**Background**

Mills, feed plants, fertiliser works and cement packers still stack many woven sacks by hand. A maker of packing-line machinery wants a bag palletizing robot arm, complete with its sack gripper, for its catalogue. Plants and line builders will set it in a fenced cell beside their own conveyor. The control cabinet is a separate project.

**Goals**

- Handle filled sacks of 25 to 50 kg, 600 to 700 mm long, up to 380 mm wide and 110 to 160 mm thick.
- Stack 400 sacks an hour.
- Serve sack centres 1,200 to 1,900 mm from its axis, over 300° around it, with each sack turned as the layer needs.
- Lay sacks on anything from an empty pallet, 150 mm high, to a stack of 1,600 mm.
- Drop no sack when current or supply air fails.
- Let a fitter change any drive while the robot stays anchored.

**Constraints**

- 150 robots a year. It is a middle-priced product: cost matters, but downtime costs the buyer more.
- The base may take 1,100 × 1,100 mm of floor; the height is limited to 3,600 mm.
- At most 1,200 kg, hoisted in one piece. The floor has M20 anchors.
- Supply: three-phase 380 V, 8 kW, and air at 6 bar.
- Sacks arrive on a roller conveyor with 100 mm pitch and 50 mm gaps, free across 850 mm of width and for 100 mm below the rollers' tops.
- Indoors, 5 to 40 °C, in constant fine dust, two shifts a day.
- Stopping to IEC 60204-1.
- The maker cuts, forms, welds, machines and coats metal, and has regular suppliers of castings, forgings, extrusions, mouldings, gears, springs, electronics and drive components.

## Design

## What a sack every nine seconds asks

400 sacks an hour leave 9 s each. I plan a 7.5 s cycle, which is 480 an hour. I allow 40 kg for the gripper, so 90 kg hangs at the end of the arm. Held 1.9 m out, that is 90 × 9.81 × 1.9 = 1.7 kN m, all day. The layout should keep this moment off the motors.

## Keeping gravity off the motors

| Choice | Taken | Alternative at the brief's limits | Why it loses |
|---|---|---|---|
| Arm | Vertical lift, then two links on vertical hinges | Shoulder and elbow on horizontal hinges | The shoulder drive holds 1.7 kN m |
| | | Portal over conveyor and pallets | Its legs stand outside the 1,100 mm square |
| Slewing | Whole column turns on its base | Fixed column, shoulder on the carriage | The column blocks part of the 300° |
| Lift | Rack and pinion | 32 mm ball screw, 2.2 m long, 40 mm lead | 1 m/s needs 1,500 rpm; its whirling limit is near 900 |
| Lift balance | 100 kg counterweight | None | Holding takes nearly all of the motor's 2.7 kN |

The links are 1,200 and 1,000 mm. The second hangs under the first, so it can fold to ±135°. Slewing covers ±170° and the lift travels 1,800 mm.

## Four axes, need against drive

The first three needs are estimates for the 7.5 s cycle with 50 kg, still to be tested.

| Axis | Need, peak / r.m.s. | Drive, peak / rated | Working of the rating |
|---|---|---|---|
| Slew | 1,210 / 490 N m | 1,600 / 780 N m | 6.4 N m × 25 × 93/17 × 0.9 |
| Lift | 3,480 / 1,610 N | 8,000 / 2,700 N | 9.5 N m × 10 / 0.033 m × 0.93 |
| Elbow | 420 / 170 N m | 1,000 / 400 N m | 4.8 N m × 105 × 0.8 |
| Wrist | 50 N m peak | 320 / 105 N m | 2.4 N m × 57 × 0.77; the need is 5 kg m² × 10 rad/s², for 90° in 1 s |

Slew, lift and elbow have spring brakes. The lift's 16 N m gives 16 × 10 / 0.033 = 4.8 kN, against about 1.7 kN of unbalanced weight with a sack. The wrist has no brake, because gravity doesn't turn it.

At full stretch the arm tilts the column with about 3.7 kN m. On the slewing ring's 605 mm bolt circle that is 4 × 3,700 / (18 × 0.605) = 1.4 kN a screw. The 355.6 × 254 × 6.35 mm column tube adds about 0.6 mm to the gripper's sag at the top of the lift. Each guide block sees about 4 kN from weight, and slewing adds up to 1,210 / (2 × 0.18) = 3.4 kN. The elbow reducer's own bearings carry about 1.1 kN m; its supplier must confirm that.

## A base that holds its own drive

The slew gearbox and motor hang inside a 720 mm drum. Together they reach 386 mm below their mount, which leaves 76 mm to the floor in a drum 459 mm high. A doorway 350 mm high lets both out while the robot stands. The pinion, 114 mm across, passes a 122 mm window in the base flange.

A striker meets a 38.1 mm square post 1° past the range. The post yields at 13,800 mm³ × 235 MPa / 110 mm = 29 kN. A runaway of about 1,700 J therefore bends it by some 60 mm, and it is renewed.

## Fingers that reach between rollers

Each of two jaws has seven tines at 100 mm, carried by fingers 25.4 mm wide that pass the 50 mm gaps. Shut, the fingers stand 425 mm apart. An 80 mm cylinder gives 3.0 kN at 6 bar on an 87 mm lever, or 261 N m a jaw. Half a sack at the tines' tips needs 250 N × 0.173 m = 43 N m. The rest sweeps the tines under a full sack.

The tips dip 60 mm below the shut tines' axes as they swing, so a sack falls about 67 mm when released. Beside a laid sack the tines must open above it, which adds up to 160 mm. The fall is then up to 67 + 160 = 227 mm. This spares a sliding floor, but whether sacks and layers stand it has to be tested, and the buyer has to accept it; if either fails, the gripper needs that floor. A pad with 80 mm stroke steadies the sack from above; two rods in linear bushes take its side load.

Both valves are bistable and a check valve keeps the air in, so jaws and pad stay as they are without current or supply.

## Pieces at 150 sets a year

Welded plate suits this volume: it needs no patterns, and accuracy comes from machining the finished weldments.

| Family | Material | Process | What it asks of the shape |
|---|---|---|---|
| Floor plate, drum, base flange | S235 | Laser or flame cutting, rolling, welding | 5 mm to mill off for the slewing ring |
| Column, with a ladder for rails and rack | S235 | Sawing, laser cutting, welding | All guide seats milled in one setting |
| Links' walls | S235, 3.42, 4.76 and 6.35 mm | Laser cutting, rolling, welding | Webs and nose from one blank |
| Elbow and wrist housings | S355 hollow bar | Sawing; boring after welding | 1.5 mm to face at each end |
| Carriage and drive plates | S235 | Laser cutting, milling | Milled seats |
| Counterweight | S235 slabs, acetal bushes | Flame cutting; turning | Eight alike, 50.8 mm thick |
| Covers, ducts, valve box | DC01 | Laser cutting, folding | Constant gauge |
| Motor lids, wrist spool | 6061-T6 | Turning | Round seats on one axis |
| Pinions | 42CrMo4 | Turning, hobbing, hardening | Rounded keyways |
| Tines, pulleys | C45 | Turning | Simple bar work |
| Rods and shafts | Hardened shafting | Sawing, tapping | Stock diameters, but for the ground crank rods |
| Gripper plates, arms, bars, fingers | 6061-T6 | Laser cutting, milling, sawing | Flat parts, light at full reach |
| Pad | 5052-H32 | Laser cutting, folding | Two turned-up edges |

Motors, gearboxes, reducers, slewing ring, rails, rack, cylinders, valves and bellows are bought.

## Cables through three turning joints

Power, signals and air enter the drum and rise through the slewing ring to a clamp on the column's back. They twist 170° each way over 1.4 m, so no slip ring is needed. A cable chain follows the lift, ducts follow the links and a conduit arches over the elbow. Hoses and leads wind on the wrist's spool. I estimate that they take 800 of their 880 mm at the ends of ±360°; this needs an endurance test.

## Assembly and service

1. Weld, machine and paint base, column, carriage and links.
2. Fit slewing ring, turntable and slew drive; bolt on the column with its rails.
3. Lower in the counterweight; fit head, carriage, lift drive and bellows.
4. Add first link, elbow, second link, wrist and gripper, then the harness.

For work on the lift, a 24 mm bar through column and carriage holds the arm. The slew drive comes out through its door; the motors of elbow and wrist lift out upward, the elbow's once the conduit above it is loosened.

## Check against the brief

The model that follows still lacks the changes to jaw air and hoisting that are called for below; it can't be released until both are in and the stresses at the elbow are worked out.

| Target | Verdict |
|---|---|
| Sacks of 50 kg, 380 mm wide | Width met: 425 mm between fingers; load to be tested, above all at the elbow's welds and bearings |
| 110 to 160 mm thick | Met: the pad reaches 100 to 175 mm |
| 600 to 700 mm long | Met: 600 mm between outer tines, so the longest sack overhangs by 50 mm at each end |
| 400 an hour | To be tested; 480 planned |
| 1,200 to 1,900 mm, 300° | Met: about 1,050 to 2,200 mm, 340° |
| Sack's heading | Met: ±360° at the wrist |
| 150 to 1,600 mm high | Height met: opening tines clear 68 to 1,868 mm; the fall of up to 227 mm stays open |
| No sack dropped | Missed if a hose bursts after the valves; otherwise to be tested. Each jaw cylinder needs a pilot-operated check valve at its shutting port, with a hand release, because the dump valve can't vent the air behind it; it must lie beside the barrel, as the top plate leaves too little height above. Its seat there and the runs of its supply and pilot hoses have to be worked out |
| Drives changed in place | Met: slew gearbox with pinion, 244 mm, and motor with shaft, 271 mm, pass the 350 mm doorway; the lift drive comes off backward, along its shaft and clear of the cable chain's post, with the arm barred, the elbow and wrist motors upward, and their reducers downward once second link or gripper is off |
| Base and height | Met: 940 × 940 mm, 3,199 mm |
| Mass, hoisting | Mass met: 836 kg estimated, and the pieces may add up to a seventh more; hoisting missed on the two 700 kg eyes, as the arm pulls the robot out of plumb. A lifting bracket on the head must bring the hook over the folded robot's centre of gravity; its offset and screws have to be worked out, and the hoisting tested |
| M20 anchors | Met: sixteen 22 mm holes |
| 380 V, 8 kW, 6 bar | Motors total 7.25 kW; input to be tested |
| Conveyor | Met: the tips dip 67 mm below the sack, and below the rollers' tops the tines stay within 740 mm of width |
| Dust, temperature, two shifts | To be tested |
| IEC 60204-1 | Category 1 planned; to be tested with the cabinet |
| Middle price | Not costed |

Four weak spots remain:

- The rack runs outside the bellows. Its pinion is guarded and greased, but dust will stick to the teeth, so they need regular wiping.
- A crack in the welds at the elbow drops the arm, which calls for a factor of 1.35 against their fatigue limit of 21 MPa: at most 21 / 1.35 = 15.6 MPa a sack. Plates of 4.76 mm with bevels 4 mm deep would see up to 19. The first link's top and bottom and the second link's top are therefore 6.35 mm thick, with bevels 5.5 mm deep. Stiffer and 6 kg heavier, they draw up to 8% more load, so I estimate 1.08 × 19 × 4 / 5.5 = 14.9 MPa across the welds, or 1.08 × 19 × 4.76 / 6.35 = 15.4 MPa across the plates. That leaves 1% on an estimate, so the strength isn't shown: before release the stresses have to be worked out on the joints as drawn, and plates and bevels made thicker if they pass 15.6 MPa. The welds need inspection and a fatigue test.
- Past about 124° of elbow, the open gripper can reach the cable chain or the base's fittings. The controller must bar those poses, which sets the inner reach.
- The slew stop is good for one runaway.

design.py (build123d, millimetres) builds the pieces and their assembly, and ends with product, the parts list, where each made piece names the folder of its shop programs. Its other words: bodies: what moves as one, the first standing still; joins: how the copies of a body hold; joints: a tree, each at 0 in the pose drawn; loops: pins that close a linkage; couples: gears, screws, belts and cables; cables: drawn only; order: each copy with the way it comes from, and how far; show: about six seconds of the product at work; stands: false if it is held, hung or bolted down; mounted: what a wall, door or bench holds; slings: cloth or cord fast to two bodies; yearly: how many are made in a year; spec: the ratings, loads, sizes and flows of such a product; drives: what moves each axis; tools: tool points with their payload. Part 1 of 5:

FILE: design.py
"""Four-axis column palletizer for sacks: slewing column, lift, two-link arm, wrist and finger gripper."""
import math
from functools import cache

from build123d import *


# ---------------------------------------------------------------- Stock and standards
SHEET, SKIN, STRIP, FORE_T, ARM_T = 1.52, 1.9, 3.04, 3.42, 4.76  # stock gauges of covers and walls
PLATE_6, PLATE_10, PLATE_12, PLATE_16, PLATE_19, PLATE_25, SLAB = 6.35, 9.53, 12.7, 15.88, 19.05, 25.4, 50.8
SHAFT_D, SHAFT_BORE = 19.05, 19.08  # ground 3/4 inch shafting, and the reamer for it
PITCH = {3: 0.5, 4: 0.7, 5: 0.8, 6: 1, 8: 1.25, 10: 1.5, 12: 1.75, 14: 2, 16: 2}
CORE = {3: 2.5, 4: 3.3, 5: 4.2, 6: 5, 8: 6.8, 10: 8.5, 12: 10.2, 14: 12, 16: 14}
CLEAR = {3: 3.4, 4: 4.5, 5: 5.5, 6: 6.6, 8: 9, 10: 11, 12: 13.5, 14: 15.5, 16: 17.5}
SINK = {5: 10, 6: 11, 8: 15, 12: 20}  # counterbores for ISO 4762
CONE = {8: 18, 10: 22.4}  # countersinks for ISO 10642
SPIGOT_PLAY, DOWEL_FIT, DOWEL_SLIP, OVERSIZE, LEAD_IN = 0.04, 0.02, 0.03, 10.5, 0.5
DIAMOND_LAND, DIAMOND_PLAY = 2.5, 0.05  # the second pin of each pair is relieved, and takes up 0.15 in the holes' spacing
COLLAR_OVER, COLLAR_T, COLLAR_SINK = 4, 2, 2.2  # its collar is shut in between the two plates
FACING_STOCK = 1.5  # on each end of a housing, milled off after welding
WELD_BEVEL = 5.5  # at 45 degrees, on the links' plates where they meet the elbow's housing and hub; the weld fills it

# ---------------------------------------------------------------- Axes and pose
LINK_1, LINK_2 = 1200, 1000
SLEW_ANGLE, ELBOW_ANGLE, WRIST_ANGLE, JAW_OPEN = 8, -30, 19, 60
SLEW_RANGE, ELBOW_RANGE, WRIST_RANGE = 170, 135, 360  # each way
WRIST_HOME = 90  # at the middle of its range the gripper lies across the second link, and the hoses' two glands face each other
LIFT_DOWN, LIFT_UP = 560, 1240

# ---------------------------------------------------------------- Base
FLOOR_W, FLOOR_CORNER = 940, 50
FLOOR_OPENING = 660  # under the drum
JACK_R = 570  # M16 threads at the corners, to level the base before it is grouted
TONGUE_W, BASE_CLAMP_R = 80, 115  # a tongue of the floor plate carries the harness's lower clamp
CLAMP, CLAMP_BORE, CLAMP_SINK, CLAMP_HOLES = (30, 71, 58), 40, 20, [(0, -26), (0, 26)]  # block clamp to DIN 3015
ANCHOR_D, ANCHOR_LINE, ANCHOR_STEPS = 22, 432, (-260, -130, 130, 260)  # for M20 floor anchors
DRUM_D, DRUM_H = 720, 459
GUSSET_L, GUSSET_H, TOE = 150, 85, 12
HATCH_ANGLE, HATCH_Z, HATCH_ARC, HATCH_H = -60, 208, 35, 220
HATCH_SCREW_ARC, HATCH_SCREW_H = 30, 190
WINDOW_ARC, WINDOW_H = 25, 160  # behind the hatch
# The slew drive hangs behind a door in the drum's back, and comes out through it while the robot stands
DOOR_ANGLE, DOOR_Z, DOOR_ARC, DOOR_H, DOORWAY_ARC, DOORWAY_H = 180, 215, 50, 390, 40, 350
DOOR_SCREW_ARC, DOOR_SCREW_Z, SEAM_ANGLE = 45, (-175, 0, 175), 120
MOUNT, MOUNT_SCREWS, MOUNT_HOLE, PINION_WINDOW = (150, 216), (110, 176), 15, 122
INLET_ANGLE, INLET_Z, INLET_R, INLET_W, INLET_H = 25, 190, 430, 180, 240
SOCKET_Y, SOCKET_UP, SOCKET_SCREWS, SOCKET_CUT, AIR_DOWN = 40, 15, (32, 103), (35, 86), 65  # size 16 B bulkhead housings
# The air filter and regulator stands on a lug beside the box; both its ports lie along the drum's tangent, the supply's in the open
FILTER_OUT, FILTER_UP, FILTER_BACK, FILTER_SCREWS, FILTER_LUG = 165, 25, 20, [(-27, 15), (27, 15)], (110, 50)
FILTER_PORT, FILTER_REACH = 24, 44  # height of its ports, and from its middle to the mouth of each push-in fitting
SHELF_ANGLE, SHELF_R, SHELF_W, SHELF_RIB_Y, SHELF_RIB = -7, 430, 300, 140, 85
# Slew stop, met 1 degree past the range. After a runaway at full speed with a sack (1,700 J) the post has bent by 60 at 30 kN, and is renewed
STOP_ANGLE, STOP_R, STOP_W, STOP_TOP, STOP_PLAY = 80, 420, 38.1, 640, 0.6
STOP_RIB_L, STOP_RIB_R, STOP_RIB_GAP = 240, 460, 200
BUFFERS, BUFFER_STUD = {"slew": (30, 25), "elbow": (40, 40)}, 9  # diameter and height
STRIKER_T, STRIKER_BACK, STRIKER_HOLES = 31.75, 316, [(335, -60), (335, 60)]
FLANGE_Z = PLATE_16 + DRUM_H
FLANGE_OPENING, SEAT_CUT, HAND_HOLE = 295, 1, 110
RING_STOCK = 5  # milled off the welded base for the slewing ring; with the weldment 3 out, the seat cleans up and the pilot stands 2 to 8 high
RING_Z = FLANGE_Z + PLATE_25 - RING_STOCK
RING_PILOT_PLAY = 0.2
# Four-point ball slewing ring, size 20 0644
RING_D, RING_RACE, RING_H, RING_HALF, RING_PLAY = 716, 646, 56, 45.5, 0.2
RING_OUTER_PCD, RING_INNER_PCD, RING_BOLTS, RING_SINK = 690, 605, 18, 13
SLEW_MODULE, RING_TEETH, SLEW_TEETH, SLEW_FACE, SLEW_GEARBOX = 6, 93, 17, 33, 25
HOB_NOSE = 0.3  # modules
SLEW_CENTRE = SLEW_MODULE * (RING_TEETH - SLEW_TEETH) / 2

# ---------------------------------------------------------------- Bought drives
# frame, flange, stator, brake, cap, cap's width, spigot, bolt circle, screw, shaft, shaft's length, key
MOTORS = {"slew": (130, 14, 112, 40, 50, 92, 110, 145, 8, 22, 55, 6), "lift": (130, 14, 225, 75, 55, 92, 110, 145, 8, 22, 55, 6),
          "elbow": (110, 20, 165, 40, 20, 84, 95, 130, 8, 19, 55, 6), "wrist": (80, 14, 82, 0, 24, 80, 70, 90, 5, 19, 35, 6)}
# diameter, reach, leg, thread
PLUGS = {"Power plug": (28, 85, 50, 20), "Encoder plug": (22, 58, 70, 16), "Wrist power plug": (19, 35, 45, 16), "Small plug": (15, 35, 45, 12)}
PLUG_KINDS = {axis: ("Wrist power plug", "Small plug") if axis == "wrist" else ("Power plug", "Encoder plug") for axis in MOTORS}
PLUG_OFF, PLUG_STUB = 15, 5
FLUTES, FLUTE_W, FLUTE_DEEP, FINS, FIN_PITCH = (-22, 0, 22), 5, 2, 4, 10  # grooves along the elbow's motor and across the wrist's
DRAW_WEB, GEAR_END_GAP = 15, 1.5  # an M6 screw draws each reducer's input gear onto the end of the motor's shaft
GEARBOX_W, GEARBOX_L, GEARBOX_SPIGOT, GEARBOX_PCD = 115, 170, 110, 130
GEARBOX_SHAFT, GEARBOX_SHOULDER, GEARBOX_END, GEARBOX_KEY = 32, 12, 58, 10
PINION_L, PINION_HUB, END_WASHER_D, END_WASHER_T, KEYWAY_RISE = 47, 50, 44, 8, 3.3
SLEW_REACH, LIFT_REACH = 15, 3  # each pinion stands out this far past its shaft, with the end washer sunk in it
KEYWAY_R, HUB_R = 0.5, 0.8  # against cracks in the quench
# flange, its thickness, spigot, its height, bolt circle, screw, output, its drop, its bolt circle, its screw
REDUCERS = {"elbow": (190, 15, 160, 38, 175, 8, 135, 31, 100, 14), "wrist": (145, 12, 124, 30, 135, 6, 105, 20, 76, 10)}
CASE_BOLTS, OUTPUT_BOLTS, PILOT = 16, 6, 2
# The outputs are open to the grease. What they drive shuts them, with an O-ring in its seat and a sealing washer under each screw
FACE_GROOVE_LAND, FACE_GROOVE_W, FACE_GROOVE_DEEP = 3, 3.5, 1.9
SEAL_WASHERS, SEAL_WASHER_T = {"elbow": 22, "wrist": 19}, 2
GREASE_DRAIN, GREASE_DRAIN_PITCH, GREASE_PLUG_L = 10, 1, 8  # under each reducer: grease pumped in at the lid drives the old out here
ELBOW_RATIO, WRIST_RATIO = 105, 57

# ---------------------------------------------------------------- Column
TABLE_Z = RING_Z + RING_H - SEAT_CUT
TABLE_TOP = TABLE_Z + PLATE_19
SKIRT_D, SKIRT_H, SKIRT_SCREWS, TABLE_SEAT = 740, 84, 8, 540
TABLE_D = SKIRT_D - 2 * SKIN - 0.8
SERVICE_D, SERVICE_ANGLE, LIFTING_EYE = 14, 70, (0, -240)  # key hole in the turntable, and a thread to hoist it by
NIPPLE_ANGLES = (30, 150, 270)  # the ring's flush grease nipples
NIPPLE_HOLE, NIPPLE_HOLE_ANGLE = 16, -60  # the skirt's plugged hole that slews past them
HARNESS_X, OUTLET_UP, OUTLET_D = -110, 107, 50
# The harness twists between the base's clamp and one on this hatch in the column's back: 170 degrees in 1.4 m
BACK_HATCH_Z, BACK_HOLE_D, BACK_HATCH_D, BACK_HATCH_PCD = 1450, 140, 190, 170
# For work on the lift, a 24 mm bar goes through column, carriage and root flange at this lift, just under the counterweight
PARK_LIFT, PARK_UP, PARK_D = 107, 181, 25
FOOT_BACK, FOOT_FRONT, FOOT_W, FOOT_R = -225, 272, 330, 12
FOOT_T, FOOT_ROOM = 20, 2  # faced from inch plate after welding; it stands in a milled seat of the turntable that is this much larger
FOOT_Z = TABLE_TOP - SEAT_CUT
FOOT_BOLTS = [*((-203, y) for y in (-120, -40, 40, 120)), (220, -43), (220, 43)]
FOOT_DOWELS = [(-203, 0), (0, 146)]
TUBE_X, TUBE_Y, TUBE_WALL, TUBE_R, TUBE_L = 355.6, 254, 6.35, 12.7, 2463  # 14 x 10 inch box section
TUBE_Z = FOOT_Z + FOOT_T
TUBE_TOP = TUBE_Z + TUBE_L
COLUMN_X, COLUMN_Y, COVER_LIP, COVER_Z, COVER_L, FAR_COVER_FRONT = 380, 300, 20, 607, 2430, 175
COVER_SCREW_X, COVER_SCREW_Z = (-40, 40), (650, 1810, 2970)
STANDOFF_L, STANDOFF_STUD = 22, 6
COVER_Y = TUBE_Y / 2 + STANDOFF_L + SHEET
# Size 35 profile rails to ISO 12090-1, behind the bellows
RAIL_Y, RAIL_Z, RAIL_L, RAIL_W, RAIL_H, RAIL_PITCH, RAIL_END, RAIL_SINK = 90, 686, 2376, 34, 29, 80, 28, 12
BLOCK_W, BLOCK_L, BLOCK_H, BLOCK_HOLES, BLOCK_SPAN, BLOCK_SEAT = 70, 112, 55, 50, 342, 71
PAD_IN, RAIL_PAD_W, RACK_PAD_W, PAD_SEAT, RAIL_ROOM = 63.5, 50.8, 127, 3, 3
RUNGS, RUNG_W, RUNG_END = 4, 40, 240  # they make one piece of the two rails' pads; studs through them and the tube hold the column for milling
RAIL_X = TUBE_X / 2 + PLATE_12 - PAD_SEAT
LIFT_MODULE, LIFT_TEETH, LIFT_FACE, LIFT_GEARBOX = 3, 22, 31, 10
RACK_W, RACK_Y, RACK_TEETH, RACK_HOLE_Y, RACK_HOLES, RACK_SINK = 29, 169, 212, 178, 16, 9
RACK_PITCH = math.pi * LIFT_MODULE
RACK_L = RACK_TEETH * RACK_PITCH
DRIVE_X, DRIVE_Y, DRIVE_Z = 157, RACK_Y + RACK_W + LIFT_MODULE * (LIFT_TEETH / 2 - 1), 1538  # the drive plate runs 5 behind the rack pad's unmachined back
RACK_Z = DRIVE_Z - 70 * RACK_PITCH
BELLOWS_BACK, BELLOWS_FRONT, PLEAT, PLEATS, BELLOWS_END = 193, 258, 22, 60, 1.5
BELLOWS_SCREWS, BELLOWS_FOOT_X, BELLOWS_LIP = (-100, 0, 100), 265, 18
# Both bellows are threaded on two rods that run from the foot to the hanger, inside the pleats and clear of rails, blocks and head plate
BELLOWS_RODS, BELLOWS_ROD_D, BELLOWS_ROD_HOLE, BELLOWS_EYE = [(BELLOWS_BACK + PLEAT / 2, way * (COLUMN_Y - PLEAT) / 2) for way in (-1, 1)], 9.525, 9.7, 10.5
# Head and counterweight
HEAD_BACK, HEAD_SHOULDER, HEAD_FRONT, HEAD_W, HEAD_NOSE_W = -208, 190, 233, 310, 250  # its nose lies inside the bellows
HEAD_BOLTS = [(x, y) for x in (-190, -60, 50, 160) for y in (-140, 140)]
EYES = [(20, -60), (20, 60)]  # two M16 eyes hoist the whole robot, its arm folded
HEAD_Z = TUBE_TOP + PLATE_16
# The upper bellows hang from a bracket over the head, so that their pleats have 2.5 mm each or more at both ends of the stroke
HANGER_Z, HANGER_BACK, HANGER_NOTCH, HANGER_SCREWS = 3190, 120, 200, (135, 175)
ROD_ROOM = 5  # the rods of bellows and counterweight hang from the head and end this far over the turntable, so that a short column doesn't bow them
BELLOWS_ROD_L = round(HANGER_Z - FOOT_Z) - ROD_ROOM
CHAIN_X, CHAIN_Y, CHAIN_D, PULLEY_PITCH_D, PULLEY_D, PULLEY_W, PULLEY_HUB, PULLEY_L = 217, 32, 12, 132, 146, 26, 60, 44
PULLEY_TREAD, PULLEY_RIM = PULLEY_PITCH_D - CHAIN_D - 1, 4
AXLE_D, AXLE_L, AXLE_Y, HEAD_SLOT = 31.75, 260, 98, 54
AXLE_X, WEIGHT_X = CHAIN_X - PULLEY_PITCH_D / 2, CHAIN_X - PULLEY_PITCH_D
# bore, centre height, hole distance, length, width, foot, barrel, screw
PILLOWS = {"head": (AXLE_D, 42.9, 121, 165, 40, 17, 82, 12), "jaw": (SHAFT_D, 28, 80, 100, 20, 11, 50, 8)}
PILLOW_FEET = {"head": 48, "jaw": 20}
AXLE_Z = HEAD_Z + PLATE_16 + PILLOWS["head"][1]
WEIGHT_L, WEIGHT_W, WEIGHTS, WEIGHT_Z, GUIDE_Y, BUSH_SEAT = 150, 220, 8, 1945, 78, 25
WEIGHT_TOP = WEIGHT_Z + WEIGHTS * SLAB
BUSH_SINK, BUSHED = 4, (1, WEIGHTS - 1)  # the next plate traps each bush's countersunk head
GUIDE_L = round(HEAD_Z - FOOT_Z) - ROD_ROOM
ANCHOR_H, ANCHOR_THREAD, NUT_16 = 60, 24, 14.8
# Cable chain and its post
LOOP_X, LOOP_Y, LOOP_Z, LOOP_R, LOOP_H, LOOP_W, LOOP_FIXED_Z = 251, 345, 1125, 100, 48, 66, 1810
POST_X = LOOP_X - 2 * LOOP_R - LOOP_H / 2
POST_W, POST_LEG, POST_L, POST_SCREWS = 70, 45, 1270, [(x, y) for x in (-22, 22) for y in (215, 255)]
POST_Z = TABLE_TOP + PLATE_10
TIE_HOLES = (320, 620, 920)  # for the harness's cable ties
TAB_UP, TAB_Y, LOOP_SCREWS, LOOP_END = 20, 21, (56, 78), 15  # the chain's end brackets

# ---------------------------------------------------------------- Carriage
CARRIAGE_X, CARRIAGE_Z, CARRIAGE_H = RAIL_X + BLOCK_H - SEAT_CUT, 1534, 462
WING_Y, WING_H, RIB_UP, RIB_IN, RIB_SCREWS, DRIVE_PLATE_H = 298, 220, 78, 203, (218, 250, 282), 186
SWITCH_Y, SWITCH_UP, SWITCH_L, SWITCH_GAP = 183, 94, 50, 1.5  # they lose the rack's end 5 past the stroke, and cut the drive
LUBRICATOR_X, LUBRICATOR_Y = 204, 240  # over the pinion
LUG_Z, LUG_W, LUG_BACK, OVERRUN = 1520, 104, 195, 12
# Shock absorbers stop the loaded carriage from 1,000 mm/s (370 J) at 1.1 g, with the blocks still on their rails
ABSORBER_X, ABSORBER_D, ABSORBER_PITCH, ABSORBER_BODY, ABSORBER_STROKE, ABSORBER_HEAD, ABSORBER_IN = 208, 33, 1.5, 128, 48, 13, 50
ABSORBER_OUT = ABSORBER_BODY - ABSORBER_IN + ABSORBER_STROKE + ABSORBER_HEAD
LIFT_STOP = (53.975, 44.45, 100)
GUARD_GAP, GUARD_SCREWS = 2, (-15, 45)  # over the lift pinion
LOOP_MOVING_Z = DRIVE_Z - RIB_UP - PLATE_16 / 2
# The harness is clamped just over the cable chain's moving end, and passes both ribs in grommets; a P-clip takes the lift motor's two leads
RIB_HOLE, RIB_LIP, STAY_W, STAY_FOOT, STAY_H, STAY_CLAMP = 44, 4, 70, 40, 46, 28
LIFT_CLIP_D, LIFT_CLIP_Z = 22, 1490
FLANGE_X = CARRIAGE_X + PLATE_19
ROOT_H = CARRIAGE_H - 2 * BELLOWS_LIP - 2
ROOT_SEAT, ROOT_SEAT_Y, BLOCK_SINK = PLATE_19 - SEAT_CUT, 162, 9.5  # the carriage's face and the root flange are both milled after welding
ROOT_X = CARRIAGE_X + ROOT_SEAT + PLATE_16
ROOT_BOLTS = [(y, z) for y in (-127, 127) for z in (-171, -57, 57, 171)]
ROOT_DOWELS = [(-130, 114), (130, -114)]

# ---------------------------------------------------------------- Links
ARM_Z, ARM_ROOT_H, ARM_NOSE_H, ARM_W, ARM_KNEE, TIP_CUT = 1392, 288, 120, 190.5, 125, 35
ARM_L = LINK_1 - ROOT_X
ARM_SLOPE = math.degrees(math.atan2(ARM_ROOT_H - ARM_NOSE_H, ARM_L - ARM_KNEE))
# The second link's side meets a buffer at this angle and this far from the elbow. Buffer and bar take a runaway's 470 J within 7 degrees, before anything else meets.
ARM_STOP_ANGLE, ARM_STOP_R, ARM_STOP_W, ARM_STOP_L, ARM_STOP_DROP = 136, 238, 31.75, 80, 59
STOP_PLATE_UP, STOP_PLATE_L = 90, 85  # the bars go on through the link's floor and a plate inside
DIAPHRAGMS = {"root": 320, "middle": 615}  # from the root; the second backs the stop plate
FORE_W, FORE_TAIL, FORE_HUB, HUB_T = 152.4, 105, 110, 22.225
FORE_TOP, FORE_NOSE_TOP, FORE_BOTTOM, FORE_NOSE_BOTTOM = 1360, 1305, 1255, 1230
FORE_TOP_SLOPE = math.degrees(math.atan2(FORE_TOP - FORE_NOSE_TOP, LINK_2 - FORE_HUB))
FORE_BOTTOM_SLOPE = math.degrees(math.atan2(FORE_BOTTOM - FORE_NOSE_BOTTOM, LINK_2 + FORE_TAIL))
ACCESS_D, ACCESS_PCD = 124, 138
HOSE_GLAND_X, HOSE_GLAND, HOSE_BUNDLE, HOSE_SLOT = 585, 32, 24, (56, 26, 6)  # the slot's length, width and corner
# outside, height above the floor, length, lid, lid's bolt circle, lid's screw
HOUSINGS = {"elbow": (ARM_W, ARM_Z - 1, 122, 12, 175, 6), "wrist": (FORE_W, FORE_NOSE_BOTTOM - 1, 82, 10, 138, 5)}
HOUSING_WALLS = {"elbow": 17.462, "wrist": 15.875}  # of the hollow bar, between the seats
LID_SPIGOT, LID_PLAY, LID_BOLTS, LID_GROOVE, CORD = 14, 0.06, 6, (-7.3, -3.7), 2.5  # the lids' seats and O-rings
SEAL_BORE, SEAL_D, SEAL_H, SEAL_SHOULDER, MOTOR_SEAT = 36, 52, 7, 44, 5  # lip seal to DIN 3760
# start along the link's top, length, inside width and height
DUCTS = {"arm": (150, 500, 66, 15), "fore": (190, 385, 46, 30)}
DUCT_FOOT = 15
DUCT_CLAMP_X, DUCT_CLAMP, DUCT_CLAMP_SLOT, DUCT_CLAMP_SCREW = 136, (18, 80, 22), (56, 10), 35  # grips the cables side by side at the first duct's mouth
BRACKET_H, BRACKET_W, BRACKET_L, BRACKET_WALL = 88.9, 63.5, 56, 3.175  # 3.5 x 2.5 inch box section
BRACKET_SCREW, ARM_BRACKET = 11, 712
FORE_BRACKET = 128
GLAND_THREAD, GLAND_BORE, GLAND_H, CONDUIT_D = 40, 30, 16, 34
BOX_X, BOX_L, BOX_W, BOX_H, BOX_FOOT = 690, 80, 110, 56, 16
# Push-in fittings under the manifold, each pair under its own valve: the jaws' on the left, the pad's on the right
HOSE_PORTS, FITTING_D, FITTING_L = {"shut": (-10, 22), "open": (-10, 40), "down": (10, 22), "up": (10, 40)}, 14, 18
AIR_PORT, AIR_FITTING_L, LEAD_PORTS, LEAD_Y, LEAD_HOLE = (-51, -7), 6, (4, 26, -20), -42, 8  # leads of jaw valve, pad valve and pressure switch
PRESSURE_AT, PRESSURE_D, PRESSURE_H, PRESSURE_LEAD = (-49, -9, 32), 26, 68, 56  # the pressure switch stands on the dump valve's block
WAYS, WAY_Z, WAY_HOLE = {"power": -7, "encoder": 13}, 12, 13  # grommets in the box's ends, which the wrist's two cables pass
CONTROL_Z, CONTROL_GLAND, CONTROL_D, CONTROL_CORES, XH_PITCH = 39, 16, 8, 11, 2.5  # the control cable's gland, above the board
TOP_SLOT_Y = 34
VALVE_X, VALVE_SCREWS, VALVE_H, COIL_Y, COIL_H = (-17, 17), [(-28, -14), (28, 22)], 54, 42, 98
BOARD_L, BOARD_W, BOARD_T, BOARD_Y, BOARD_UP, BOARD_HOLES = 70, 36, 1.6, -33, 6, [(-30, -13), (30, 13)]
BOARD_HOLE_D = 3.2
# Upright JST XH headers. J1: control cable; J2, J3: valves; J4: pressure switch; J5, J6: jaws open; J7, J8: jaws shut
BOARD_PLUGS = {"J1": (-7, 0), **{f"J{2 + k}": (x, LEAD_Y - BOARD_Y) for k, x in enumerate(LEAD_PORTS)}, "J5": (4, 12), "J6": (18, 12), "J7": (4, 3), "J8": (18, 3)}
PLUG_TOP = 12

# ---------------------------------------------------------------- Wrist and gripper
TOOL_Z, TOOL_D, TOOL_T, SPOOL_D, SPOOL_RIM, SPOOL_RIM_L = 1110, 150, 18, 112, 118, 22
SPOOL_BORE, SPOOL_WEB = 96, 18
SUMP_D, SUMP_DEEP, SUMP_WAY, SUMP_WAY_DROP = 25, 13, 6, 9.5  # in the shut web, under the reducer's bore; a passage leads to the drain in the rim
TOOL_PCD, TOOL_BOLTS = 125, 6  # the M10 bolt circle of ISO 9409-1-125; a dowel and a diamond pin take the place of its pilot
TOP_PLATE, PILLAR_D, PILLARS = (244, 200), 19.05, [(x, y) for x in (-106, 106) for y in (-60, 60)]
JAW_Y, JAW_Z, JAW_ARM_X, JAW_ARM_T, JAW_BEARING_X, CRANK = 225, 916, 180, 28, 151, 100
FRAME_Z = JAW_Z + PILLOWS["jaw"][1]
FRAME_TOP = FRAME_Z + PLATE_12
FRAME, FRAME_NOTCH, FRAME_WINDOW = (326, 556), (250, 160), (170, 190)
BAR, BAR_L, BAR_DROPS, JAW_LEG = 25.4, 640, (70, 195), 48
TINES, TINE_PITCH, TINE_D, TINE_L, TINE_TAPER, TINE_DROP = 7, 100, 14.287, 160, 16, 228  # 9/16 inch bar
FINGER_T, FINGER_OVER = 12.7, 15
JAW_SHAFT_L = 2 * JAW_ARM_X + JAW_ARM_T
CRANK_BAR, CRANK_D, CRANK_BORE = 25.4, 24.97, 25  # ground from inch shafting for the rod eye
EYE_D, EYE_W, EYE_L = 58, 25, 65  # rod eye 25 to ISO 6982, M20 x 1.5
CYLINDER_X, CYLINDER_Y, CYLINDER_Z = 47, 135, 1008  # rear pivot
CYLINDER_D, CYLINDER_BORE, CYLINDER_BODY, CYLINDER_PORTS = 90, 80, (30, 238), (46, 222)
CLEVIS, CLEVIS_GAP, CLEVIS_PIN, CLEVIS_SCREWS = (57.15, 44.45, 67), 28.4, 16, [(0, -12), (0, 12)]
CYLINDER_NECK, CLEVIS_FLOOR = 58, 32
CRANK_OUT, CRANK_UP = CRANK * math.sin(math.radians(JAW_OPEN / 2)), CRANK * math.cos(math.radians(JAW_OPEN / 2))
ROD_WAY = Vector(0, CRANK_OUT - JAW_Y - CYLINDER_Y, JAW_Z + CRANK_UP - CYLINDER_Z)
JAW_STROKE = (ROD_WAY - Vector(0, 2 * CRANK_OUT, 0)).length - ROD_WAY.length
PAD_X, PAD_Z, PAD, PAD_T = 135, 875, (320, 300, 30), ARM_T  # it reaches sacks 100 to 175 thick
PAD_STROKE, PAD_CYLINDER, PAD_HOLES, PAD_PORT = 80, (47, 124), 32.5, 12  # size 32 compact cylinders with the mounting of ISO 21287
# Two rods in linear bushes take the sack's side load off the pad's cylinders
PAD_GUIDES, PAD_GUIDE_D, PAD_GUIDE_L = [(-138, -105), (138, 105)], 15.875, 170
BUSH_D, BUSH_L, BUSH_FLANGE, BUSH_FLANGE_T, BUSH_PCD = 28.575, 71.4, 38.1, 6.35, 39.7
JAW_SWITCH, SWITCH_LEAD_Y = (110, CRANK_OUT - JAW_Y), -140
SHUT_SWITCH, SHUT_SWITCH_Z, SHUT_SWITCH_ANGLE = (8, 8, 26), 184, 35  # on each barrel, over the piston's magnet when the jaw is shut
BAND_W, BAND_T, SWITCH_TAIL, BARREL_D = 9, 0.6, 3, CYLINDER_D - 3  # a band clip straps its tail down
HOSE_INLET, HOSE_EAR = 98, 26  # the hoses' gland stands on an ear of the top plate, behind the spool

# ---------------------------------------------------------------- Helpers
X, Y, Z = Vector(1, 0, 0), Vector(0, 1, 0), Vector(0, 0, 1)
UP, DOWN = (Align.CENTER, Align.CENTER, Align.MIN), (Align.CENTER, Align.CENTER, Align.MAX)
FLIP = Rot(180, 0, 0)


def at(x=0, y=0, z=0, up=Z, along=None):
    """A place whose z points along up."""
    return Location(Plane((x, y, z), x_dir=along or (Y if abs(up.X) > 0.9 else X), z_dir=up))


def spots(points, z=0, up=Z):
    return [at(x, y, z, up) for x, y in points]


def grid(width, length):
    return [(x, y) for x in (-width / 2, width / 2) for y in (-length / 2, length / 2)]


def circle(d, count, z=0, start=0, up=Z):
    return [Rot(0, 0, start + 360 * k / count) * at(d / 2, 0, z, up) for k in range(count)]


def on(frame, places, lift=0):
    """The places seen from outside frame, each lifted along its own z."""
    return [frame * place * Pos(0, 0, lift) for place in places]


def drill(places, d, depth):
    with Locations(*places):
        Cylinder(d / 2, depth, align=DOWN, mode=Mode.SUBTRACT)


def tap(places, m, depth):
    """Blind thread, with the core hole three pitches deeper."""
    drill(places, m, depth)
    drill(places, CORE[m], depth + 3 * PITCH[m])


def counterbore(places, m, sink, depth):
    drill(places, CLEAR[m], depth)
    drill(places, SINK[m], sink)


def countersink(places, m, depth):
    with Locations(*places):
        CounterSinkHole(CLEAR[m] / 2, CONE[m] / 2, depth, 90)


def lead_in(places, d):
    """Chamfers the mouths of bores of that diameter."""
    with Locations(*places):
        Cone(d / 2, d / 2 + LEAD_IN, LEAD_IN, align=DOWN, mode=Mode.SUBTRACT)


def slip_holes(places, d, depth):
    """Reamed holes that slide over dowels."""
    drill(places, d + DOWEL_SLIP, depth)
    lead_in(places, d + DOWEL_SLIP)


def collar_seat(d):
    return d + COLLAR_OVER + 0.5


def pin_holes(places, d, depth):
    """Reamed for a pressed dowel and a diamond pin, whose collar stops on the 118 degree cone of a drilled recess."""
    drill(places, d - DOWEL_FIT, depth)
    drill(places[1:], collar_seat(d), COLLAR_SINK)
    with Locations(places[1] * Pos(0, 0, -COLLAR_SINK)):
        CounterSinkHole(d / 4, collar_seat(d) / 2, depth, 118)


def spigot(d, z0, z1):
    """It enters its seat with the end z1."""
    revolve(turned((0, z0), (d - SPIGOT_PLAY, z0), (d - SPIGOT_PLAY, z1, LEAD_IN), (0, z1)), Axis.Z)


def disc(d, z0, z1, mode=Mode.ADD):
    with Locations((0, 0, z0)):
        Cylinder(d / 2, z1 - z0, align=UP, mode=mode)


def block(x0, x1, y0, y1, z0, z1, mode=Mode.ADD):
    with Locations((x0, y0, z0)):
        Box(x1 - x0, y1 - y0, z1 - z0, align=Align.MIN, mode=mode)


def outline(points, plane=Plane.XY, corner=fillet):
    """A polygon; a third number rounds (or chamfers) that corner."""
    ring = [p[:2] for p in points]
    turn = sum(a[0] * b[1] - a[1] * b[0] for a, b in zip(ring, ring[1:] + ring[:1]))
    with BuildSketch(plane) as sketch:
        Polygon(*(ring if turn > 0 else ring[::-1]), align=None)
        for x, y, size in (p for p in points if len(p) > 2):
            corner(sketch.vertices().sort_by_distance((x, y, 0))[0], size)
    return sketch.sketch


def rectangle(x0, x1, y0, y1, radius=0, plane=Plane.XY):
    return outline([(x, y, radius) if radius else (x, y) for x, y in ((x0, y0), (x1, y0), (x1, y1), (x0, y1))], plane)


def turned(*points):
    """Half section of a round piece, from (diameter, z) or (diameter, z, chamfer)."""
    return outline([(d / 2, *rest) for d, *rest in points], Plane.XZ, chamfer)


def folded(points, t, plane=Plane.XY, radius=None):
    """Section of a bent sheet that lies to the left of the line through points."""
    points, radius = [Vector(*p) for p in points], radius or t
    lefts = [Z.cross(b - a).normalized() for a, b in zip(points, points[1:])]
    near, far = [], []
    for point, before, after in zip(points, lefts[:1] + lefts, lefts + lefts[-1:]):
        other, turn = point + (before + after) * (t / (1 + before.dot(after))), before.cross(after).Z
        radii = [(), ()] if abs(turn) < 1e-9 else [(radius + t,), (radius,)] if turn > 0 else [(radius,), (radius + t,)]
        near.append((point.X, point.Y, *radii[0]))
        far.append((other.X, other.Y, *radii[1]))
    return outline(near + far[::-1], plane)


def hat(width, height, foot, t, plane):
    """A channel of that inside size, with a foot on each side."""
    half = width / 2
    return folded([(-half - t - foot, 0), (-half, 0), (-half, height), (half, height), (half, 0), (half + t + foot, 0)], t, plane)


def prism(sides, across, z):
    with BuildSketch(Plane.XY.offset(z)) as sketch:
        RegularPolygon(across / 2, sides, major_radius=False)
    return sketch.sketch


def polar(r, angle):
    return r * math.cos(angle), r * math.sin(angle)


def backlash(module):
    return module / 40


def gear(module, teeth, z, internal=False):
    """20 degree involute teeth, one of them on +x, with the roots that a hob leaves; internal gives the opening of a ring gear."""
    pitch, slope, step = module * teeth / 2, math.radians(20), 2 * math.pi / teeth
    base, tip, thick = pitch * math.cos(slope), pitch + module * (1.25 if internal else 1), math.pi * module / 2 + backlash(module) * (1 if internal else -1)
    involute = lambda r: math.tan(a := math.acos(base / max(r, base))) - a
    half = lambda r: thick / (2 * pitch) + involute(pitch) - involute(r)
    nose = HOB_NOSE * module
    deep, flat = 1.25 * module - nose, (math.pi * module - thick) / 2 - 1.25 * module * math.tan(slope) - nose * (1 - math.sin(slope)) / math.cos(slope)

    def trochoid(angle):
        x, y = deep * math.tan(angle) + nose * math.sin(angle), pitch - deep - nose * math.cos(angle)
        return math.hypot(x, y), step / 2 - math.atan2(x, y) + (deep * math.tan(angle) - flat) / pitch

    root = [(pitch - module, half(pitch - module))] if internal else [trochoid(math.radians(a)) for a in (0, 20, 40, 55, 66)]
    flank = root[-1:] + [(r := root[-1][0] + (tip - root[-1][0]) * k / 5, half(r)) for k in range(1, 6)]
    with BuildSketch(Plane.XY.offset(z)) as sketch:
        with BuildLine():
            for mid in (step * k for k in range(teeth)):
                for side, curve in ((side, curve) for side in (-1, 1) for curve in (root, flank) if len(curve) > 1):
                    Spline(*(polar(r, mid + side * angle) for r, angle in curve))
                ThreePointArc(*(polar(tip, mid + side * half(tip)) for side in (-1, 0, 1)))
                ThreePointArc(*(polar(root[0][0], mid + angle) for angle in (root[0][1], step / 2, step - root[0][1])))
        make_face()
    return sketch.sketch


def keyway(d, key):
    top = d / 2 + KEYWAY_RISE
    return [(0, -key / 2), (top, -key / 2, KEYWAY_R), (top, key / 2, KEYWAY_R), (0, key / 2)]


def keyed_bore(d, key, z0, z1):
    """A bore with its DIN 6885 keyway on +x."""
    disc(d, z0, z1, Mode.SUBTRACT)
    extrude(outline(keyway(d, key), Plane.XY.offset(z0)), z1 - z0, mode=Mode.SUBTRACT)


def keyed_shaft(d, key, z0, z1):
    spigot(d + SPIGOT_PLAY / 2, z0, z1)
    block(0, d / 2 + KEYWAY_RISE - 0.5, 0.01 - key / 2, key / 2 - 0.01, min(z0, z1) + 4, max(z0, z1) - 4)


# ---------------------------------------------------------------- Frames of the links
BASE = Rot(0, 0, -SLEW_ANGLE)
DRUM = BASE * Pos(0, 0, PLATE_16)
INLET = DRUM * Rot(0, 0, INLET_ANGLE) * at(INLET_R, 0, INLET_Z, X)
SLEW_DRIVE = BASE * Rot(0, 0, DOOR_ANGLE) * Pos(SLEW_CENTRE, 0, FLANGE_Z - PLATE_12)
SLEW_OUTPUT = SLEW_DRIVE * Rot(0, 0, (SLEW_ANGLE - DOOR_ANGLE) * RING_TEETH / SLEW_TEETH)
PADS = at(TUBE_X / 2, 0, RAIL_Z, X, Z)  # x runs up the column, y is the column's -y
CARRIAGE = at(CARRIAGE_X, 0, CARRIAGE_Z, X)
LIFT_DRIVE = at(DRIVE_X, DRIVE_Y, DRIVE_Z, X, Z)
LIFT_OUTPUT = at(DRIVE_X, DRIVE_Y, DRIVE_Z, X, -Y)
ARM = Pos(ROOT_X, 0, ARM_Z)
ARM_TOP = ARM * Pos(0, 0, ARM_ROOT_H) * Rot(0, ARM_SLOPE, 0)
FORE = Pos(LINK_1, 0, 0) * Rot(0, 0, ELBOW_ANGLE)
FORE_DECK = FORE * Pos(FORE_HUB, 0, FORE_TOP) * Rot(0, FORE_TOP_SLOPE, 0)
FORE_FLOOR = FORE * Pos(-FORE_TAIL, 0, FORE_BOTTOM) * Rot(0, FORE_BOTTOM_SLOPE, 0)
VALVE_BOX = FORE_DECK * Pos(BOX_X, 0, 0)
BOARD = VALVE_BOX * Pos(0, BOARD_Y, BOARD_UP)
HAND = FORE * Pos(LINK_2, 0, 0) * Rot(0, 0, WRIST_ANGLE)
JOINT = {"elbow": Pos(LINK_1, 0, HOUSINGS["elbow"][1]), "wrist": FORE * Pos(LINK_2, 0, HOUSINGS["wrist"][1])}
OUTPUT = {"elbow": JOINT["elbow"] * Rot(0, 0, ELBOW_ANGLE), "wrist": JOINT["wrist"] * Rot(0, 0, WRIST_ANGLE)}
MOTOR = {"slew": SLEW_DRIVE * Pos(0, 0, -GEARBOX_L) * FLIP * Rot(0, 0, -90), "lift": LIFT_DRIVE * Pos(0, 0, -GEARBOX_L) * FLIP,
         **{axis: JOINT[axis] * Pos(0, 0, HOUSINGS[axis][2] + HOUSINGS[axis][3]) for axis in JOINT}}
SIDES = [HAND * Rot(0, 0, angle) for angle in (0, 180)]
JAWS = [side * Pos(0, -JAW_Y, JAW_Z) * Rot(-JAW_OPEN, 0, 0) for side in SIDES]  # outward is -y, the fingers hang along -z
CYLINDERS = [side * at(-CYLINDER_X, CYLINDER_Y, CYLINDER_Z, ROD_WAY.normalized()) for side in SIDES]

# ---------------------------------------------------------------- Hole patterns that two pieces share
HATCH_HOLES = [Rot(0, 0, a) * at(DRUM_D / 2, 0, z, X) for a, z in grid(HATCH_SCREW_ARC, HATCH_SCREW_H)]
DOOR_HOLES = [Rot(0, 0, way * DOOR_SCREW_ARC / 2) * at(DRUM_D / 2, 0, z, X) for way in (-1, 1) for z in DOOR_SCREW_Z]
BASE_CLAMP = Rot(0, 0, INLET_ANGLE) * Pos(BASE_CLAMP_R, 0, PLATE_16)
BACK_HATCH = at(-TUBE_X / 2, 0, BACK_HATCH_Z, X, Z)  # its inner face
SOCKETS = spots([(-SOCKET_Y, SOCKET_UP), (SOCKET_Y, SOCKET_UP)])
SOCKET_HOLES = [socket * hole for socket in SOCKETS for hole in spots(grid(*SOCKET_SCREWS))]
DRAINS = circle(2 * SLEW_CENTRE, 6, PLATE_25, DOOR_ANGLE + 30)
FILTER = Pos(FILTER_OUT, FILTER_UP, ARM_T - FILTER_BACK)
SKIRT_HOLES = circle(SKIRT_D - 2 * SKIN, SKIRT_SCREWS, PLATE_19 / 2, 180 / SKIRT_SCREWS, X)
SKIRT_PORT = Rot(0, 0, NIPPLE_HOLE_ANGLE) * at(SKIRT_D / 2, 0, RING_Z + RING_H / 2 - TABLE_Z, X)
STRIKER = Rot(0, 0, STOP_ANGLE + 180)
STOP_Z, STOP_RIB_Z = TABLE_TOP + STRIKER_T / 2, (FLANGE_Z - STOP_RIB_GAP - PLATE_16, FLANGE_Z - PLATE_16)
SERVICE_HOLE = Rot(0, 0, SERVICE_ANGLE) * Pos(RING_OUTER_PCD / 2, 0, PLATE_19)  # as the column slews, it comes over each screw of the outer ring
EARTH = {"base": Rot(0, 0, INLET_ANGLE) * at(178, 0, 0, -Z, Y), "column": at(-20, -125, 0, -Z, X)}  # under flange and turntable
CLIP_X, CLIP_TAB, EARTH_D = 60, 9.5, 5  # the clip that relieves each lug; a P-clip's screw stands this far beside its cable
LIFT_CLIP_HOLE = at(LIFT_CLIP_Z - DRIVE_Z, DRIVE_Y - WING_Y, PLATE_16 / 2, -Y)  # in the drive plate's outer edge
GUARD_HOLES = [at(WING_Y, DRIVE_Z - CARRIAGE_Z + z, PLATE_19 / 2, X) for z in GUARD_SCREWS]
STANDOFFS = [at(x, way * TUBE_Y / 2, z, way * Y) for way in (-1, 1) for x in COVER_SCREW_X for z in COVER_SCREW_Z]
RAIL_HOLES = list(range(RAIL_END, RAIL_L, RAIL_PITCH))
RUNG_X = [RUNG_END + k * (RAIL_L - 2 * RUNG_END) / (RUNGS - 1) for k in range(RUNGS)]
RACK_SCREWS = [RACK_L * (k + 0.5) / RACK_HOLES for k in range(RACK_HOLES)]
BLOCKS = grid(2 * RAIL_Y, BLOCK_SPAN)
BLOCK_SCREWS = [(y + u, z + v) for y, z in BLOCKS for u, v in grid(BLOCK_HOLES, BLOCK_HOLES)]
LIP_HOLES = [(y, side * (CARRIAGE_H - BELLOWS_LIP) / 2) for side in (-1, 1) for y in BELLOWS_SCREWS]
SWITCHES = [(SWITCH_Y, DRIVE_Z - CARRIAGE_Z + side * SWITCH_UP) for side in (-1, 1)]
GUIDES, TIES = [(0, -GUIDE_Y), (0, GUIDE_Y)], [(0, -CHAIN_Y), (0, CHAIN_Y)]
HANGER_HOLES = [at(x, way * HEAD_W / 2, PLATE_16 / 2, way * Y) for way in (-1, 1) for x in HANGER_SCREWS]
# Their x points to the second link's side as it arrives.
ARM_STOPS = [Pos(ARM_L, 0, 0) * Rot(0, 0, way * ARM_STOP_ANGLE) * Pos(ARM_STOP_R, way * (FORE_W / 2 + FORE_T + BUFFERS["elbow"][1] + ARM_STOP_W / 2), 0) * Rot(0, 0, -90 * way)
             for way in (-1, 1)]
ARM_BUFFER = at(ARM_STOP_W / 2, 0, -ARM_STOP_DROP, X)
DUCT_CLAMP_HOLES = [(DUCT_CLAMP_X, way * DUCT_CLAMP_SCREW) for way in (-1, 1)]
BOX_WAYS = [at(end * BOX_L / 2, y, WAY_Z, end * X) for end in (-1, 1) for y in WAYS.values()]
CONTROL_WAY = at(-BOX_L / 2, BOARD_Y, CONTROL_Z, -X)
SPOOL_SEAT = HOUSINGS["wrist"][1] - REDUCERS["wrist"][7] - TOOL_Z
GREASE_DRAINS = {"elbow": at(0, 0, PILOT - HUB_T, -Z), "wrist": at(0, SPOOL_RIM / 2, SPOOL_SEAT - SUMP_WAY_DROP, Y)}  # in hub and spool
HEAD_PILLOW_HOLES = [(AXLE_X + x, y) for x, y in grid(PILLOWS["head"][2], 2 * AXLE_Y)]
JAW_PILLOW_HOLES = [(x, side * JAW_Y + y) for side in (-1, 1) for x, y in grid(2 * JAW_BEARING_X, PILLOWS["jaw"][2])]
CLEVIS_HOLES = [(side * (x - CYLINDER_X), side * (y + CYLINDER_Y)) for side in (-1, 1) for x, y in CLEVIS_SCREWS]
PAD_RODS = [(-PAD_X, 0), (PAD_X, 0)]
PAD_CYLINDER_HOLES = [(x + u, v) for x, _ in PAD_RODS for u, v in grid(PAD_HOLES, PAD_HOLES)]
BUSH_HOLES = [Pos(x, y, 0) * hole for x, y in PAD_GUIDES for hole in circle(BUSH_PCD, 4, 0, 45)]
BOX_HOLES = grid(BOX_L - 30, BOX_W + BOX_FOOT + 2)
TINE_X = [TINE_PITCH * (k - (TINES - 1) / 2) for k in range(TINES)]


def duct_holes(link):
    """From the start of the link's top."""
    start, length, width, _ = DUCTS[link]
    return [(start + length / 2 + x, y) for x, y in grid(length - 80, width + DUCT_FOOT + 5)]


def bracket_holes(x):
    return [(x - BRACKET_SCREW, 0), (x + BRACKET_SCREW, 0)]


def motor_holes(axis, z=0, up=Z):
    return circle(MOTORS[axis][7], 4, z, 45, up)


def earth_holes(body):
    return [EARTH[body], EARTH[body] * Pos(CLIP_X, EARTH_D / 2 + CLIP_TAB, 0)]


def filler(axis):
    """The grease filler of a lid, beside the motor."""
    return Pos(0, (MOTORS[axis][0] + REDUCERS[axis][2]) / 4, HOUSINGS[axis][3])


def face_groove_d(axis):
    """Outside diameter of the groove, and of its O-ring, under a reducer's output."""
    return REDUCERS[axis][6] - 2 * FACE_GROOVE_LAND


def face_groove(axis, z):
    outer = face_groove_d(axis) / 2
    revolve(rectangle(outer - FACE_GROOVE_W, outer, z - FACE_GROOVE_DEEP, z, plane=Plane.XZ), Axis.Z, mode=Mode.SUBTRACT)


def signal_part(axis):
    """The part of a motor that carries its encoder's socket."""
    return "brake" if axis == "elbow" else "encoder"


def plug_places(axis):
    """Power and encoder socket, on the motor's -x side; the plugs' legs lie along their x."""
    frame, flange, stator, brake, cap, cap_w = MOTORS[axis][:6]
    leg, (width, up) = Z if axis == "wrist" else -Z, {"brake": (frame, brake / 2), "encoder": (cap_w, brake + cap / 2)}[signal_part(axis)]
    return [at(-frame / 2, -PLUG_OFF, flange + stator - 20, -X, leg), at(-width / 2, PLUG_OFF, flange + stator + up, -X, leg)]

# ================================================================ Base
def make_floor_plate():
    with BuildPart() as plate:
        with BuildSketch() as sketch:
            Rectangle(FLOOR_W, FLOOR_W)
            chamfer(sketch.vertices(), FLOOR_CORNER)
            Circle(FLOOR_OPENING / 2, mode=Mode.SUBTRACT)
        extrude(amount=PLATE_16)
        extrude(rectangle(BASE_CLAMP_R - 20, DRUM_D / 2, -TONGUE_W / 2, TONGUE_W / 2, 8, Plane.XY.rotated((0, 0, INLET_ANGLE))), PLATE_16)
        drill([Rot(0, 0, 90 * k) * Pos(ANCHOR_LINE, y, PLATE_16) for k in range(4) for y in ANCHOR_STEPS], ANCHOR_D, PLATE_16)
        drill(circle(2 * JACK_R, 4, PLATE_16, 45), 16, PLATE_16)
        drill(on(BASE_CLAMP, spots(CLAMP_HOLES)), 6, PLATE_16)
    return plate.part


def arc_panel(r0, r1, angle, z, arc, height, mode=Mode.ADD):
    revolve(rectangle(r0, r1, z - height / 2, z + height / 2, plane=Plane.XZ.rotated((0, 0, angle - arc / 2))), Axis.Z, arc, mode=mode)


DRUM_WINDOWS = [(HATCH_ANGLE, HATCH_Z, WINDOW_ARC, WINDOW_H), (INLET_ANGLE, INLET_Z, WINDOW_ARC, WINDOW_H), (DOOR_ANGLE, DOOR_Z, DOORWAY_ARC, DOORWAY_H)]


def make_drum():
    with BuildPart() as drum:
        disc(DRUM_D, 0, DRUM_H)
        disc(DRUM_D - 2 * ARM_T, 0, DRUM_H, Mode.SUBTRACT)
        for window in DRUM_WINDOWS:
            arc_panel(DRUM_D / 2 - 10, DRUM_D / 2 + 10, *window, Mode.SUBTRACT)
        drill(on(Rot(0, 0, HATCH_ANGLE) * Pos(0, 0, HATCH_Z), HATCH_HOLES, 1) + on(Rot(0, 0, DOOR_ANGLE) * Pos(0, 0, DOOR_Z), DOOR_HOLES, 1), 4, 10)
    return drum.part


def drum_cover(arc, height, holes):
    with BuildPart() as cover:
        arc_panel(DRUM_D / 2, DRUM_D / 2 + SKIN, 0, 0, arc, height)
        drill(on(Pos(), holes, 3), CLEAR[4], 6)
    return cover.part


def make_hatch():
    return drum_cover(HATCH_ARC, HATCH_H, HATCH_HOLES)


def make_service_door():
    return drum_cover(DOOR_ARC, DOOR_H, DOOR_HOLES)


def gusset(length, height, t):
    with BuildPart() as plate:
        extrude(outline([(0, 0), (length, 0), (length, TOE), (TOE, height), (0, height)]), t)
    return plate.part

@cache
def make_base_gusset():
    return gusset(GUSSET_L, GUSSET_H, PLATE_10)


@cache
def make_shelf_rib():
    return gusset(SHELF_RIB, SHELF_RIB, PLATE_10)


def make_drum_shelf():
    with BuildPart() as shelf:
        extrude(rectangle(-DRUM_D / 4, SHELF_R - DRUM_D / 2, -SHELF_W / 2, SHELF_W / 2, 10), PLATE_10)
        drill([Pos(-DRUM_D / 2, 0, PLATE_10)], DRUM_D, PLATE_10)
    return shelf.part


INLET_DEEP = INLET_R - math.sqrt((DRUM_D / 2) ** 2 - (INLET_W / 2 - ARM_T) ** 2)


def make_inlet_box():
    """A channel over the drum's cable window, welded tight all round with its two caps; its face carries the power, signal and air sockets."""
    half = INLET_W / 2
    with BuildPart() as box:
        extrude(folded([(half, -INLET_DEEP), (half, 0), (-half, 0), (-half, -INLET_DEEP)], ARM_T, Plane.XZ), INLET_H / 2 - ARM_T, both=True)
        with Locations(*SOCKETS):
            Box(*SOCKET_CUT, ARM_T, align=DOWN, mode=Mode.SUBTRACT)
        drill(SOCKET_HOLES, 4, ARM_T)
        drill([Pos(0, -AIR_DOWN, 0)], 20.5, ARM_T)
    return box.part


@cache
def make_inlet_cap():
    half = INLET_W / 2
    with BuildPart() as cap:
        extrude(outline([(-INLET_DEEP, -half), (0, -half, 2 * ARM_T), (0, half, 2 * ARM_T), (-INLET_DEEP, half)]), ARM_T)
        drill([Pos(-INLET_R, 0, ARM_T)], DRUM_D, ARM_T)
    return cap.part


def make_filter_lug():
    """Welded on edge to the inlet box's side; the origin is the middle of the filter's bracket."""
    (length, width), root = FILTER_LUG, INLET_W / 2 - FILTER_OUT
    with BuildPart() as lug:
        extrude(outline([(root, -width / 2), (root + length, -width / 2, 5), (root + length, width / 2, 5), (root, width / 2)]), -ARM_T)
        drill(spots(FILTER_SCREWS), 4, ARM_T)
    return lug.part


STOP_FACES = [at(0, way * STOP_W / 2, STOP_Z, way * Y) for way in (-1, 1)]
STOP_SCREWS = [at(STOP_W / 2, 0, z + PLATE_16 / 2, X) for z in STOP_RIB_Z]


def make_slew_stop():
    """A mild steel post that stands in two ribs outside the skirt; z is measured from the floor."""
    half = STOP_W / 2
    with BuildPart() as stop:
        block(-half, half, -half, half, STOP_RIB_Z[0] - 15, STOP_TOP)
        drill(STOP_FACES[:1], 8, STOP_W)
        tap(STOP_SCREWS, 8, 17)
    return stop.part


@cache
def make_stop_rib():
    """Welded round the drum; the origin is the post's axis."""
    back, front, half, hole = math.sqrt((DRUM_D / 2) ** 2 - (STOP_RIB_L / 2) ** 2) - STOP_R, STOP_RIB_R - STOP_R, STOP_RIB_L / 2, STOP_W + STOP_PLAY
    with BuildPart() as rib:
        extrude(outline([(back, -half), (back + 2 * TOE, -half, 5), (front, -STOP_W, 15), (front, STOP_W, 15), (back + 2 * TOE, half, 5), (back, half)]), PLATE_16)
        drill([Pos(-STOP_R, 0, PLATE_16)], DRUM_D, PLATE_16)
        block(STOP_W / 2 - hole, STOP_W / 2, -hole / 2, hole / 2, 0, PLATE_16, Mode.SUBTRACT)
        drill([at(front, 0, PLATE_16 / 2, X)], CLEAR[8], front)
    return rib.part


def make_slew_mount():
    """Carries the slew drive under the base flange; its oversize holes set the pinion's backlash."""
    with BuildPart() as plate:
        with BuildSketch():
            RectangleRounded(*MOUNT, 10)
            Circle(GEARBOX_SPIGOT / 2, mode=Mode.SUBTRACT)
        extrude(amount=PLATE_12)
        drill(circle(GEARBOX_PCD, 4, PLATE_12, 45), CLEAR[8], PLATE_12)
        drill(spots(grid(*MOUNT_SCREWS), PLATE_12), MOUNT_HOLE, PLATE_12)
    return plate.part


def make_base_flange():
    drive = Rot(0, 0, DOOR_ANGLE) * Pos(SLEW_CENTRE, 0, PLATE_25)
    with BuildPart() as flange:
        disc(DRUM_D, 0, PLATE_25 - RING_STOCK)
        disc(RING_RACE - RING_PILOT_PLAY, 0, PLATE_25)  # pilot for the slewing ring
        chamfer(flange.edges().group_by(Axis.Z)[-1], LEAD_IN)
        disc(FLANGE_OPENING, 0, PLATE_25, Mode.SUBTRACT)
        with BuildSketch(Plane(drive)):
            RectangleRounded(PINION_WINDOW, PINION_WINDOW, 15)
        extrude(amount=-PLATE_25, mode=Mode.SUBTRACT)
        drill(on(drive, spots(grid(*MOUNT_SCREWS))), 12, PLATE_25)
        drill(circle(2 * SLEW_CENTRE, 6, PLATE_25, DOOR_ANGLE)[1:], HAND_HOLE, PLATE_25)  # to grease the teeth through
        drill(DRAINS, CLEAR[8], PLATE_25)
        tap(earth_holes("base"), 6, 14)
        drill(circle(RING_OUTER_PCD, RING_BOLTS, PLATE_25), 12, PLATE_25)
    return flange.part


def pinion(module, teeth, face, reach=0):
    length = PINION_L + reach
    with BuildPart() as wheel:
        extrude(gear(module, teeth, length - face), face)
        revolve(turned((0, 0), (PINION_HUB, 0, 1), (PINION_HUB, length), (0, length)), Axis.Z)
        fillet([e for e in wheel.edges().filter_by(GeomType.CIRCLE) if e.is_closed and abs(e.arc_center.Z - length + face) < 0.01], HUB_R)
        keyed_bore(GEARBOX_SHAFT, GEARBOX_KEY, 0, PINION_L)
        revolve(turned((0, 0), (GEARBOX_SHAFT + 1, 0), (GEARBOX_SHAFT, 0.5), (0, 0.5)), Axis.Z, mode=Mode.SUBTRACT)
        if reach:
            recess = END_WASHER_D / 2 + 1
            revolve(outline([(0, PINION_L), (recess, PINION_L, HUB_R), (recess, length), (0, length)], Plane.XZ), Axis.Z, mode=Mode.SUBTRACT)
    return wheel.part


def make_slew_pinion():
    return pinion(SLEW_MODULE, SLEW_TEETH, SLEW_FACE, SLEW_REACH)


def make_lift_pinion():
    return pinion(LIFT_MODULE, LIFT_TEETH, LIFT_FACE, LIFT_REACH)


@cache
def make_end_washer():
    with BuildPart() as washer:
        revolve(turned((0, 0), (END_WASHER_D, 0, 0.5), (END_WASHER_D, END_WASHER_T, 0.5), (0, END_WASHER_T)), Axis.Z)
        countersink([Pos(0, 0, END_WASHER_T)], 10, END_WASHER_T)
    return washer.part


# ================================================================ Column
def foot_opening():
    """The harness rises through it into the column."""
    return rectangle(HARNESS_X - 40, WEIGHT_X - 40, -100, 100, 20)


def foot_outline(room=0, z=0):
    return rectangle(FOOT_BACK - room, FOOT_FRONT + room, -FOOT_W / 2 - room, FOOT_W / 2 + room, FOOT_R + room, Plane.XY.offset(z))


def make_turntable():
    with BuildPart() as table:
        disc(TABLE_D, 0, PLATE_19)
        revolve(turned((TABLE_SEAT, 0), (RING_RACE, 0), (RING_RACE, SEAT_CUT), (TABLE_SEAT, SEAT_CUT)), Axis.Z, mode=Mode.SUBTRACT)
        extrude(foot_outline(FOOT_ROOM, PLATE_19), -SEAT_CUT, mode=Mode.SUBTRACT)
        extrude(foot_opening(), PLATE_19, mode=Mode.SUBTRACT)
        drill(circle(RING_INNER_PCD, RING_BOLTS, PLATE_19), CLEAR[12], PLATE_19)
        drill(spots(FOOT_BOLTS, PLATE_19), 16, PLATE_19)
        pin_holes(spots(FOOT_DOWELS, PLATE_19 - SEAT_CUT), 12, PLATE_19)
        drill(spots([*POST_SCREWS, LIFTING_EYE], PLATE_19), 8, PLATE_19)
        drill(on(STRIKER, spots(STRIKER_HOLES, PLATE_19)), 16, PLATE_19)
        drill([SERVICE_HOLE], SERVICE_D, PLATE_19)
        drill(earth_holes("column"), 6, PLATE_19)
        tap(SKIRT_HOLES, 5, 12)
    return table.part


def make_skirt():
    """Hangs from the turntable's rim over the slewing ring; z = 0 is the turntable's underside."""
    with BuildPart() as skirt:
        disc(SKIRT_D, PLATE_19 - SKIRT_H, PLATE_19)
        disc(SKIRT_D - 2 * SKIN, PLATE_19 - SKIRT_H, PLATE_19, Mode.SUBTRACT)
        drill(on(Pos(), SKIRT_HOLES, 3), CLEAR[5], 6)
        drill(on(Pos(), [SKIRT_PORT], 1), NIPPLE_HOLE, 6)
    return skirt.part


def make_slew_striker():
    """Lies on the turntable; x is measured from the slew axis."""
    (bolt, spread), nose = STRIKER_HOLES[1], STOP_W / 2
    side = [(STRIKER_BACK, spread + 20, 10), (bolt + 20, spread + 20, 15), (STOP_R - 2 * nose, nose, 20), (STOP_R + nose, nose, 5)]
    with BuildPart() as striker:
        extrude(outline([(x, -y, r) for x, y, r in side] + side[::-1]), STRIKER_T)
        drill(spots(STRIKER_HOLES, STRIKER_T), CLEAR[16], STRIKER_T)
    return striker.part


def make_column_foot():
    with BuildPart() as foot:
        extrude(foot_outline(), FOOT_T)
        extrude(foot_opening(), FOOT_T, mode=Mode.SUBTRACT)
        drill(spots(FOOT_BOLTS, FOOT_T), CLEAR[16], FOOT_T)
        slip_holes(spots(FOOT_DOWELS, 0, -Z), 12, FOOT_T)
        drill(on(Pos(WEIGHT_X, 0, FOOT_T), spots(GUIDES)), 19.5, FOOT_T)
        drill(spots(BELLOWS_RODS, FOOT_T), BELLOWS_ROD_HOLE, FOOT_T)
        drill(spots([(BELLOWS_FOOT_X, y) for y in BELLOWS_SCREWS], FOOT_T), 5, FOOT_T)
    return foot.part
